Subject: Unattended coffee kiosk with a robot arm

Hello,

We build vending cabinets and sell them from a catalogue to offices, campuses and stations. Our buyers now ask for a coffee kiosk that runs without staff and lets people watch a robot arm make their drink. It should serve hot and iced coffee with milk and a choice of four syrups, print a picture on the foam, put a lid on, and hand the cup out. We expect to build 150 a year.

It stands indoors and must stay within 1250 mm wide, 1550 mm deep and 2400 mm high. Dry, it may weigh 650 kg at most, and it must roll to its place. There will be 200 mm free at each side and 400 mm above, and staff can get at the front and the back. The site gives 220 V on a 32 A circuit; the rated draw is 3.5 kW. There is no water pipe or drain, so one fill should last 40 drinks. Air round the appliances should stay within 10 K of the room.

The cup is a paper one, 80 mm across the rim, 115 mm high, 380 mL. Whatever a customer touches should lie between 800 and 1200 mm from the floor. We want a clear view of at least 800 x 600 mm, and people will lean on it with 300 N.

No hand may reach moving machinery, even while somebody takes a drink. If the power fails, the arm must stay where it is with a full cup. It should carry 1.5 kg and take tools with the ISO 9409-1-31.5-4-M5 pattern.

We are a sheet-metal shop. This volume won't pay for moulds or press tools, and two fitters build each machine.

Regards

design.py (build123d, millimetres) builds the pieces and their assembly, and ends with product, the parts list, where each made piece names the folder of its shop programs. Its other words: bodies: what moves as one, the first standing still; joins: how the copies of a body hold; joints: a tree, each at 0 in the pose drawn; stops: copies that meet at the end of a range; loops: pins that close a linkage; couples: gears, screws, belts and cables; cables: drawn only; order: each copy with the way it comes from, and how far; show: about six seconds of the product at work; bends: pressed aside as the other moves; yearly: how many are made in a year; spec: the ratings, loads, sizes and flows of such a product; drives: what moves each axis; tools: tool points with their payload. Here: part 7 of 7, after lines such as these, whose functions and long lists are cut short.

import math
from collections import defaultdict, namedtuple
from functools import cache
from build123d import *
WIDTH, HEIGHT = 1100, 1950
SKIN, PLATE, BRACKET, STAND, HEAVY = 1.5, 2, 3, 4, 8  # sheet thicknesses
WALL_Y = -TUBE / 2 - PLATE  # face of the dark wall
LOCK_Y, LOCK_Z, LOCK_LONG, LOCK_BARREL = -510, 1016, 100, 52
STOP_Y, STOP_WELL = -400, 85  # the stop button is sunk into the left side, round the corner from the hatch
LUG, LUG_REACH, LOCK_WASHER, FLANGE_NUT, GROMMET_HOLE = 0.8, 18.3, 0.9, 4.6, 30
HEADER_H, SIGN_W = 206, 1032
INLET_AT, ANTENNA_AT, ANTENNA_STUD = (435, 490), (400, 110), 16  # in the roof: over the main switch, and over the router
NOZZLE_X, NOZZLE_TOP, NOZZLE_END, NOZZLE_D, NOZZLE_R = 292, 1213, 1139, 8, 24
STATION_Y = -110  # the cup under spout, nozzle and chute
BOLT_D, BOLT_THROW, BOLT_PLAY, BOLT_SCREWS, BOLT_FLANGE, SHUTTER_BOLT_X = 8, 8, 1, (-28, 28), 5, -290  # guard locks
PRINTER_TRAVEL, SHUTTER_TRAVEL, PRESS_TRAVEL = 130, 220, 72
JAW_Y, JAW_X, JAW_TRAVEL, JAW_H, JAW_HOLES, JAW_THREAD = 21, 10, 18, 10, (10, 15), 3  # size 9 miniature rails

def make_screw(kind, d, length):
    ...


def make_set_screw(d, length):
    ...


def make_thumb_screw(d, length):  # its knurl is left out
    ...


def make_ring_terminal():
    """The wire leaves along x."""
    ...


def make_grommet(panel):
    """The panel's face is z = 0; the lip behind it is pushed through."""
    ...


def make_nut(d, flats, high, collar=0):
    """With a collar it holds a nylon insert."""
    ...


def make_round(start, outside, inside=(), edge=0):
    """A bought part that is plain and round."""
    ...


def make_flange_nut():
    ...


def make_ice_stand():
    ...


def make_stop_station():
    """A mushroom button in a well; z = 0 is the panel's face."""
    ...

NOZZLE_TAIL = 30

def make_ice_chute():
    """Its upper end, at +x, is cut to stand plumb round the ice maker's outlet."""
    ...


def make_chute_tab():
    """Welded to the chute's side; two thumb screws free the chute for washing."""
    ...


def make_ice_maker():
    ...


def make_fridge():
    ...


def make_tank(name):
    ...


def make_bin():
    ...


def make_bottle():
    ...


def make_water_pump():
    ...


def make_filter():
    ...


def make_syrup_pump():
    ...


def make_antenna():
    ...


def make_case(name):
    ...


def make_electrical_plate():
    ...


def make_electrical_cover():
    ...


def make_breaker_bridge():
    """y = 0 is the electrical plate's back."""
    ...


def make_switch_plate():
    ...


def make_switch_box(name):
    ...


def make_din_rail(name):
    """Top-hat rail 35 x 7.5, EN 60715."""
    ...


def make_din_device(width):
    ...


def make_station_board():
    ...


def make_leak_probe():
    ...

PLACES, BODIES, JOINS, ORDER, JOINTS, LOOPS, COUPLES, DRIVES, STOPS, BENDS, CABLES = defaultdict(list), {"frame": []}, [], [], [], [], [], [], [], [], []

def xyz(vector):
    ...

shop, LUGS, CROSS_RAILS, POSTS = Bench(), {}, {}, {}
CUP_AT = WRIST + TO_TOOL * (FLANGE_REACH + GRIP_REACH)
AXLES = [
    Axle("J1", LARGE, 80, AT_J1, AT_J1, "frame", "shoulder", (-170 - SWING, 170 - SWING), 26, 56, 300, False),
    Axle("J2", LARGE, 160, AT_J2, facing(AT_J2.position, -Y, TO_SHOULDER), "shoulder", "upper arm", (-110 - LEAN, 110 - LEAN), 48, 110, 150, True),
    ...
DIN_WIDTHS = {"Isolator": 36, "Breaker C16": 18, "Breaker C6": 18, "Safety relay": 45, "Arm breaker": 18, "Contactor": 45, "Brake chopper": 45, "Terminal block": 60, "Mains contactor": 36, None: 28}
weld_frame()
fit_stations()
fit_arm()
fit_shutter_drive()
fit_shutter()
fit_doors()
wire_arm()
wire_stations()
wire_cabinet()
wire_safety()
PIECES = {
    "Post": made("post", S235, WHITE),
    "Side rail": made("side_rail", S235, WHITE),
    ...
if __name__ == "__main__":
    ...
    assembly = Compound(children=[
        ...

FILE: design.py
        *[at * make_ice_maker() for at in PLACES["Ice maker"]],  # Ice maker
        *[at * make_ice_stand() for at in PLACES["Ice stand"]],  # Ice stand
        *[at * make_ice_chute() for at in PLACES["Ice chute"]],  # Ice chute
        *[at * make_chute_tab() for at in PLACES["Chute tab"]],  # Chute tab
        *[at * make_fridge() for at in PLACES["Milk fridge"]],  # Milk fridge
        *[at * make_tank("Tank") for at in PLACES["Tank"]],  # Tank
        *[at * make_tank("Waste tank") for at in PLACES["Waste tank"]],  # Waste tank
        *[at * make_bin() for at in PLACES["Grounds bin"]],  # Grounds bin
        *[at * make_water_pump() for at in PLACES["Water pump"]],  # Water pump
        *[at * make_filter() for at in PLACES["Water filter"]],  # Water filter
        *[at * make_syrup_pump() for at in PLACES["Syrup pump"]],  # Syrup pump
        *[at * make_bottle() for at in PLACES["Syrup bottle"]],  # Syrup bottle
        *[at * make_leak_probe() for at in PLACES["Leak probe"]],  # Leak probe
        *[at * make_electrical_plate() for at in PLACES["Electrical plate"]],  # Electrical plate
        *[at * make_electrical_cover() for at in PLACES["Electrical cover"]],  # Electrical cover
        *[at * make_breaker_bridge() for at in PLACES["Breaker bridge"]],  # Breaker bridge
        *[at * make_switch_plate() for at in PLACES["Switch plate"]],  # Switch plate
        *[at * make_switch_box("Main switch") for at in PLACES["Main switch"]],  # Main switch
        *[at * make_switch_box("Service switch") for at in PLACES["Service switch"]],  # Service switch
        *[at * make_case("Arm supply") for at in PLACES["Arm supply"]],  # Arm supply
        *[at * make_case("Station supply") for at in PLACES["Station supply"]],  # Station supply
        *[at * make_case("Computer") for at in PLACES["Computer"]],  # Computer
        *[at * make_case("Router") for at in PLACES["Router"]],  # Router
        *[at * make_antenna() for at in PLACES["Antenna"]],  # Antenna
        *[at * make_nut(ANTENNA_STUD, 22, 5) for at in PLACES["Antenna nut"]],  # Antenna nut
        *[at * make_stop_station() for at in PLACES["Stop station"]],  # Stop station
        *[at * make_round(0, ((LOCK_LONG - 2, 8),), ((STOP_WELL, 8),)) for at in PLACES["Stop station nut"]],  # Stop station nut
        *[at * make_din_rail("DIN rail") for at in PLACES["DIN rail"]],  # DIN rail
        *[at * make_din_rail("Breaker rail") for at in PLACES["Breaker rail"]],  # Breaker rail
        *[at * make_din_device(DIN_WIDTHS["Isolator"]) for at in PLACES["Isolator"]],  # Isolator
        *[at * make_din_device(DIN_WIDTHS["Breaker C16"]) for at in PLACES["Breaker C16"]],  # Breaker C16
        *[at * make_din_device(DIN_WIDTHS["Breaker C6"]) for at in PLACES["Breaker C6"]],  # Breaker C6
        *[at * make_din_device(DIN_WIDTHS["Arm breaker"]) for at in PLACES["Arm breaker"]],  # Arm breaker
        *[at * make_din_device(DIN_WIDTHS["Brake chopper"]) for at in PLACES["Brake chopper"]],  # Brake chopper
        *[at * make_din_device(DIN_WIDTHS["Safety relay"]) for at in PLACES["Safety relay"]],  # Safety relay
        *[at * make_din_device(DIN_WIDTHS["Contactor"]) for at in PLACES["Contactor"]],  # Contactor
        *[at * make_din_device(DIN_WIDTHS["Mains contactor"]) for at in PLACES["Mains contactor"]],  # Mains contactor
        *[at * make_din_device(DIN_WIDTHS["Terminal block"]) for at in PLACES["Terminal block"]],  # Terminal block
        *[at * make_station_board() for at in PLACES["Station board"]],  # Station board
        *[at * make_set_screw(3, 4) for at in PLACES["Set screw M3x4"]],  # Set screw M3x4
        *[at * make_ring_terminal() for at in PLACES["Earth lug"]],  # Earth lug
        *[at * make_round(0, ((7.6, LOCK_WASHER),), ((4.1, LOCK_WASHER),)) for at in PLACES["Lock washer M4"]],  # Lock washer M4
        *[at * make_grommet(PLATE) for at in PLACES["Grommet"]],  # Grommet
        *[at * make_grommet(SKIN) for at in PLACES["Thin grommet"]],  # Thin grommet
        *[at * make_nut(4, 7, 3.2) for at in PLACES["Nut M4"]],  # Nut M4
        *[at * make_flange_nut() for at in PLACES["Serrated nut M4"]],  # Serrated nut M4
        *[at * make_nut(8, 13, 6.8, 2.4) for at in PLACES["Locking nut M8"]],  # Locking nut M8
        *[at * make_nut(4, 7, 3.2, 1.8) for at in PLACES["Locking nut M4"]],  # Locking nut M4
        *[at * make_screw("ISO7380", 3, 6) for at in PLACES["Button screw M3x6"]],  # Button screw M3x6
        *[at * make_screw("ISO7380", 3, 8) for at in PLACES["Button screw M3x8"]],  # Button screw M3x8
        *[at * make_screw("ISO7380", 3, 10) for at in PLACES["Button screw M3x10"]],  # Button screw M3x10
        *[at * make_screw("ISO7380", 4, 6) for at in PLACES["Button screw M4x6"]],  # Button screw M4x6
        *[at * make_screw("ISO7380", 4, 8) for at in PLACES["Button screw M4x8"]],  # Button screw M4x8
        *[at * make_screw("ISO7380", 4, 10) for at in PLACES["Button screw M4x10"]],  # Button screw M4x10
        *[at * make_screw("ISO7380", 4, 12) for at in PLACES["Button screw M4x12"]],  # Button screw M4x12
        *[at * make_screw("ISO7380", 4, 16) for at in PLACES["Button screw M4x16"]],  # Button screw M4x16
        *[at * make_screw("ISO7380", 5, 8) for at in PLACES["Button screw M5x8"]],  # Button screw M5x8
        *[at * make_screw("ISO7380", 6, 10) for at in PLACES["Button screw M6x10"]],  # Button screw M6x10
        *[at * make_screw("ISO7380", 6, 12) for at in PLACES["Button screw M6x12"]],  # Button screw M6x12
        *[at * make_screw("ISO7380", 8, 16) for at in PLACES["Button screw M8x16"]],  # Button screw M8x16
        *[at * make_screw("ISO4762", 3, 8) for at in PLACES["Cap screw M3x8"]],  # Cap screw M3x8

        *[at * make_screw("ISO4762", 3, 12) for at in PLACES["Cap screw M3x12"]],  # Cap screw M3x12
        *[at * make_screw("ISO4762", 3, 14) for at in PLACES["Cap screw M3x14"]],  # Cap screw M3x14
        *[at * make_screw("ISO4762", 3, 18) for at in PLACES["Cap screw M3x18"]],  # Cap screw M3x18
        *[at * make_screw("ISO4762", 3, 25) for at in PLACES["Cap screw M3x25"]],  # Cap screw M3x25
        *[at * make_screw("ISO4762", 3, 40) for at in PLACES["Cap screw M3x40"]],  # Cap screw M3x40
        *[at * make_screw("ISO4762", 4, 12) for at in PLACES["Cap screw M4x12"]],  # Cap screw M4x12
        *[at * make_screw("ISO4762", 4, 16) for at in PLACES["Cap screw M4x16"]],  # Cap screw M4x16
        *[at * make_screw("ISO4762", 4, 25) for at in PLACES["Cap screw M4x25"]],  # Cap screw M4x25
        *[at * make_screw("ISO4762", 4, 65) for at in PLACES["Cap screw M4x65"]],  # Cap screw M4x65
        *[at * make_screw("ISO4762", 5, 12) for at in PLACES["Cap screw M5x12"]],  # Cap screw M5x12
        *[at * make_screw("ISO4762", 8, 22) for at in PLACES["Cap screw M8x22"]],  # Cap screw M8x22
        *[at * make_screw("ISO4762", 8, 65) for at in PLACES["Cap screw M8x65"]],  # Cap screw M8x65
        *[at * make_screw("ISO10642", 3, 8) for at in PLACES["Countersunk screw M3x8"]],  # Countersunk screw M3x8
        *[at * make_screw("ISO10642", 4, 12) for at in PLACES["Countersunk screw M4x12"]],  # Countersunk screw M4x12
        *[at * make_screw("ISO10642", 4, 16) for at in PLACES["Countersunk screw M4x16"]],  # Countersunk screw M4x16
        *[at * make_screw("ISO10642", 4, 25) for at in PLACES["Countersunk screw M4x25"]],  # Countersunk screw M4x25
        *[at * make_screw("ISO10642", 4, 50) for at in PLACES["Countersunk screw M4x50"]],  # Countersunk screw M4x50
        *[at * make_thumb_screw(4, 8) for at in PLACES["Thumb screw M4x8"]],  # Thumb screw M4x8
        *[at * make_screw("TAPPING", 3.5, 16) for at in PLACES["Tapping screw 3.5x16"]],  # Tapping screw 3.5x16
        *[at * make_screw("TAPPING", 4.2, 9.5) for at in PLACES["Tapping screw 4.2x9.5"]],  # Tapping screw 4.2x9.5
        *[at * make_screw("TAPPING", 4.2, 13) for at in PLACES["Tapping screw 4.2x13"]],  # Tapping screw 4.2x13
        *[at * make_screw("TAPPING", 4.2, 16) for at in PLACES["Tapping screw 4.2x16"]],  # Tapping screw 4.2x16
    ])

def act(seconds, arm=(), **stations):
    return {"move": {**{axle.name: angle for axle, angle in zip(AXLES, arm)}, **{name.replace("_", " "): to for name, to in stations.items()}}, "seconds": seconds}


SHOW = [
    # a customer takes the last drink and the gate follows, while the next cup goes under the spout
    act(0.4, (24.6, -19.7, 7.7, 28, -8.8, -15.2), served_cup=130),
    act(0.45, (21.4, -30.3, 8.1, 87.5, 19.5, -44.2), served_cup=250, printer_lift=20, gate=30),
    act(0.35, (-21, -28.8, 4.5, 108.6, 40.5, -43.3), printer_lift=45, gate=57),
    act(0.5, printer_lift=80, gate=95),
    # the lift takes it under the print head
    act(0.3, (12.1, -11.6, -27.3, 111.2, 55, -54.6), printer_lift=90, gate=118),
    act(0.4, (11.9, 11.6, -48.2, 106.7, 47.2, -54.9), printer_scan=-25, printer_feed=-15, gate=148),
    act(0.25, (12.1, 23.5, -35.8, 87.1, 20, -34.3), gate=167),
    act(0.2, (-1.2, 25.5, -43.1, 69.2, 5.6, -36.6), gate=182),
    act(0.5, printer_lift=127, grip=6, gate=SHUTTER_TRAVEL),
    # the shut gate is locked, and only then the shutter is freed
    act(0.1, printer_scan=-20, gate_bolt=-BOLT_THROW),
    act(0.1, printer_scan=-15, shutter_bolt=BOLT_THROW),
    act(0.65, printer_scan=25, printer_feed=0, shutter=-52),
    act(0.65, printer_scan=-25, printer_feed=15, shutter=-104),
    act(0.5, printer_lift=90, grip=0, printer_scan=0, printer_feed=0, shutter=-144),
    # the arm sets the cup in the hatch, behind the gate
    act(0.35, (-8.9, 19.1, -13.3, 29.6, 7.8, -8), shutter=-172),
    act(0.6, (-1.3, -4.1, -1.4, -35.4, -1, 15.5), shutter=-SHUTTER_TRAVEL),
    act(0.4, (8.9, 14.3, -45.9, -84.7, 14.9, 53.3)),
    act(0.2, (8.9, 15.9, -45.9, -84.5, 15, 51.6)),
    act(0.75, grip=JAW_TRAVEL)]

product = {
    "name": "Single-arm coffee kiosk",
    "yearly": 150,
    "pieces": PIECES,
    "bodies": BODIES,
    "joins": JOINS,
    "joints": JOINTS,
    "loops": LOOPS,
    "couples": COUPLES,
    "stops": STOPS,
    "bends": BENDS,
    "drives": DRIVES,
    "tools": [{"on": "Tool flange-1", "at": xyz(CUP_AT), "payload_kg": 1.5}],
    # Rails
    #   220 V, 16 A: inlet, padlockable main switch at the rear door, isolator with residual-current trip, and four breakers: coffee machine (C16), ice maker (C6), fridge (C6), display and both supplies (C6).
    #     Neutral (blue) runs from the isolator to the terminal block, where the cords' neutral cores end.
    #     Coffee machine and ice maker each pass one pole of both mains contactors. With the main switch off, nothing behind the electrical cover is live.
    #   48 V, 8 A (12.5 A peak): arm supply, DC breaker (C8), both contactors and the base's connector, then in 2 x 0.75 PTFE (red) from drive board to drive board and on to the gripper's motor.
    #     The chopper hangs on the arm's side of the contactors, and takes what the motors feed back.
    #   24 V, 14.6 A: station supply and fuse terminals: station board (10 A), computer with router and console (4 A), safety relay with the guard locks (2 A), fans (3 A).
    #     On the station board each outgoing lead has a fuse of 0.5 to 2.5 A. The 0 V of both supplies is joined at the terminal block.
    #     Its steppers' and droppers' rail (4 A) leaves by the socket "drives", passes both contactors and comes back; controller, pumps, rinse valve, probes and lights stay on.
    #   Earth: terminal block to the frame's stud and to a bolt each in wall, roof and electrical cover, with a strap to each door; appliances and display are earthed by their cords.
    # Drivers and inputs
    #   J1 to J6: each motor's three leads end on its own drive board (12 A peak), which also reads both nonius rings; the brakes of J2 and J3 hang on that board's brake output.
    #   Gripper: driver, encoder and brake are in its motor. CAN with its ground (violet) runs from the computer through all six boards to it, and to the station board.
    #   Printer lift, feed and scan, lid press, shutter, gate: a stepper driver each on the station board (1.3 A); one cable takes motor and home switch.
    #   Syrup pumps, rinse valve, water pump and lights: low-side switches on the station board. Print head: 24 V and a serial line from it.
    #   Droppers: a low-side switch each; the motor turns one way, its crank swings the ring out and back, and the cycle switch ends the turn.
    #   Cup sensor, leak probe, both level probes, and the droppers' cycle switches and drop sensors: inputs of the station board.
    # Safety relay
    #   Stop button and door switches: the drives brake to a stand, and 0.5 s later both contactors drop and the brakes close. It reads their mirror contacts, and is reset from the console.
    #     Both mains contactors drop at once, and end hot drink and ice at the stations. Each of the four contactors has a cable of its own from the relay, for coil and mirror contact.
    #   Service switch: its key lets the mains contactors close with the rear door open, for the machines' cleaning runs. Front door and stop button still drop them, and the drives stay dead.
    #   Hatch: it frees the bolt of gate or shutter only while the other bolt is thrown, and drops the contactors if neither is. A bolt can be thrown only when its blade is shut.
    #   Sensing edges: the blade turns back at once; the contactors drop if the edge is still pressed after 0.15 s.
    "cables": CABLES,  # with the hoses
    "order": ORDER,
    "show": SHOW,
    "spec": {
        "size": [WIDTH, None, HEIGHT + HEADER_H],
        "grams": 535000,
        "volts": 220,
        "watts": 3500,
        "loads": [{"on": "Tank-1", "newtons": 250, "way": [0, 0, -1]}, {"on": "Waste tank-1", "newtons": 200, "way": [0, 0, -1]}],  # 25 and 20 L
        "flows": [{"of": "syrup", "bar": 1, "in": [NOZZLE_X, WALL_Y + NOZZLE_TAIL - 2, NOZZLE_TOP], "out": [NOZZLE_X, STATION_Y, NOZZLE_END + 2], "bore": 5}],  # all other ways are hoses between bought units
    },
}
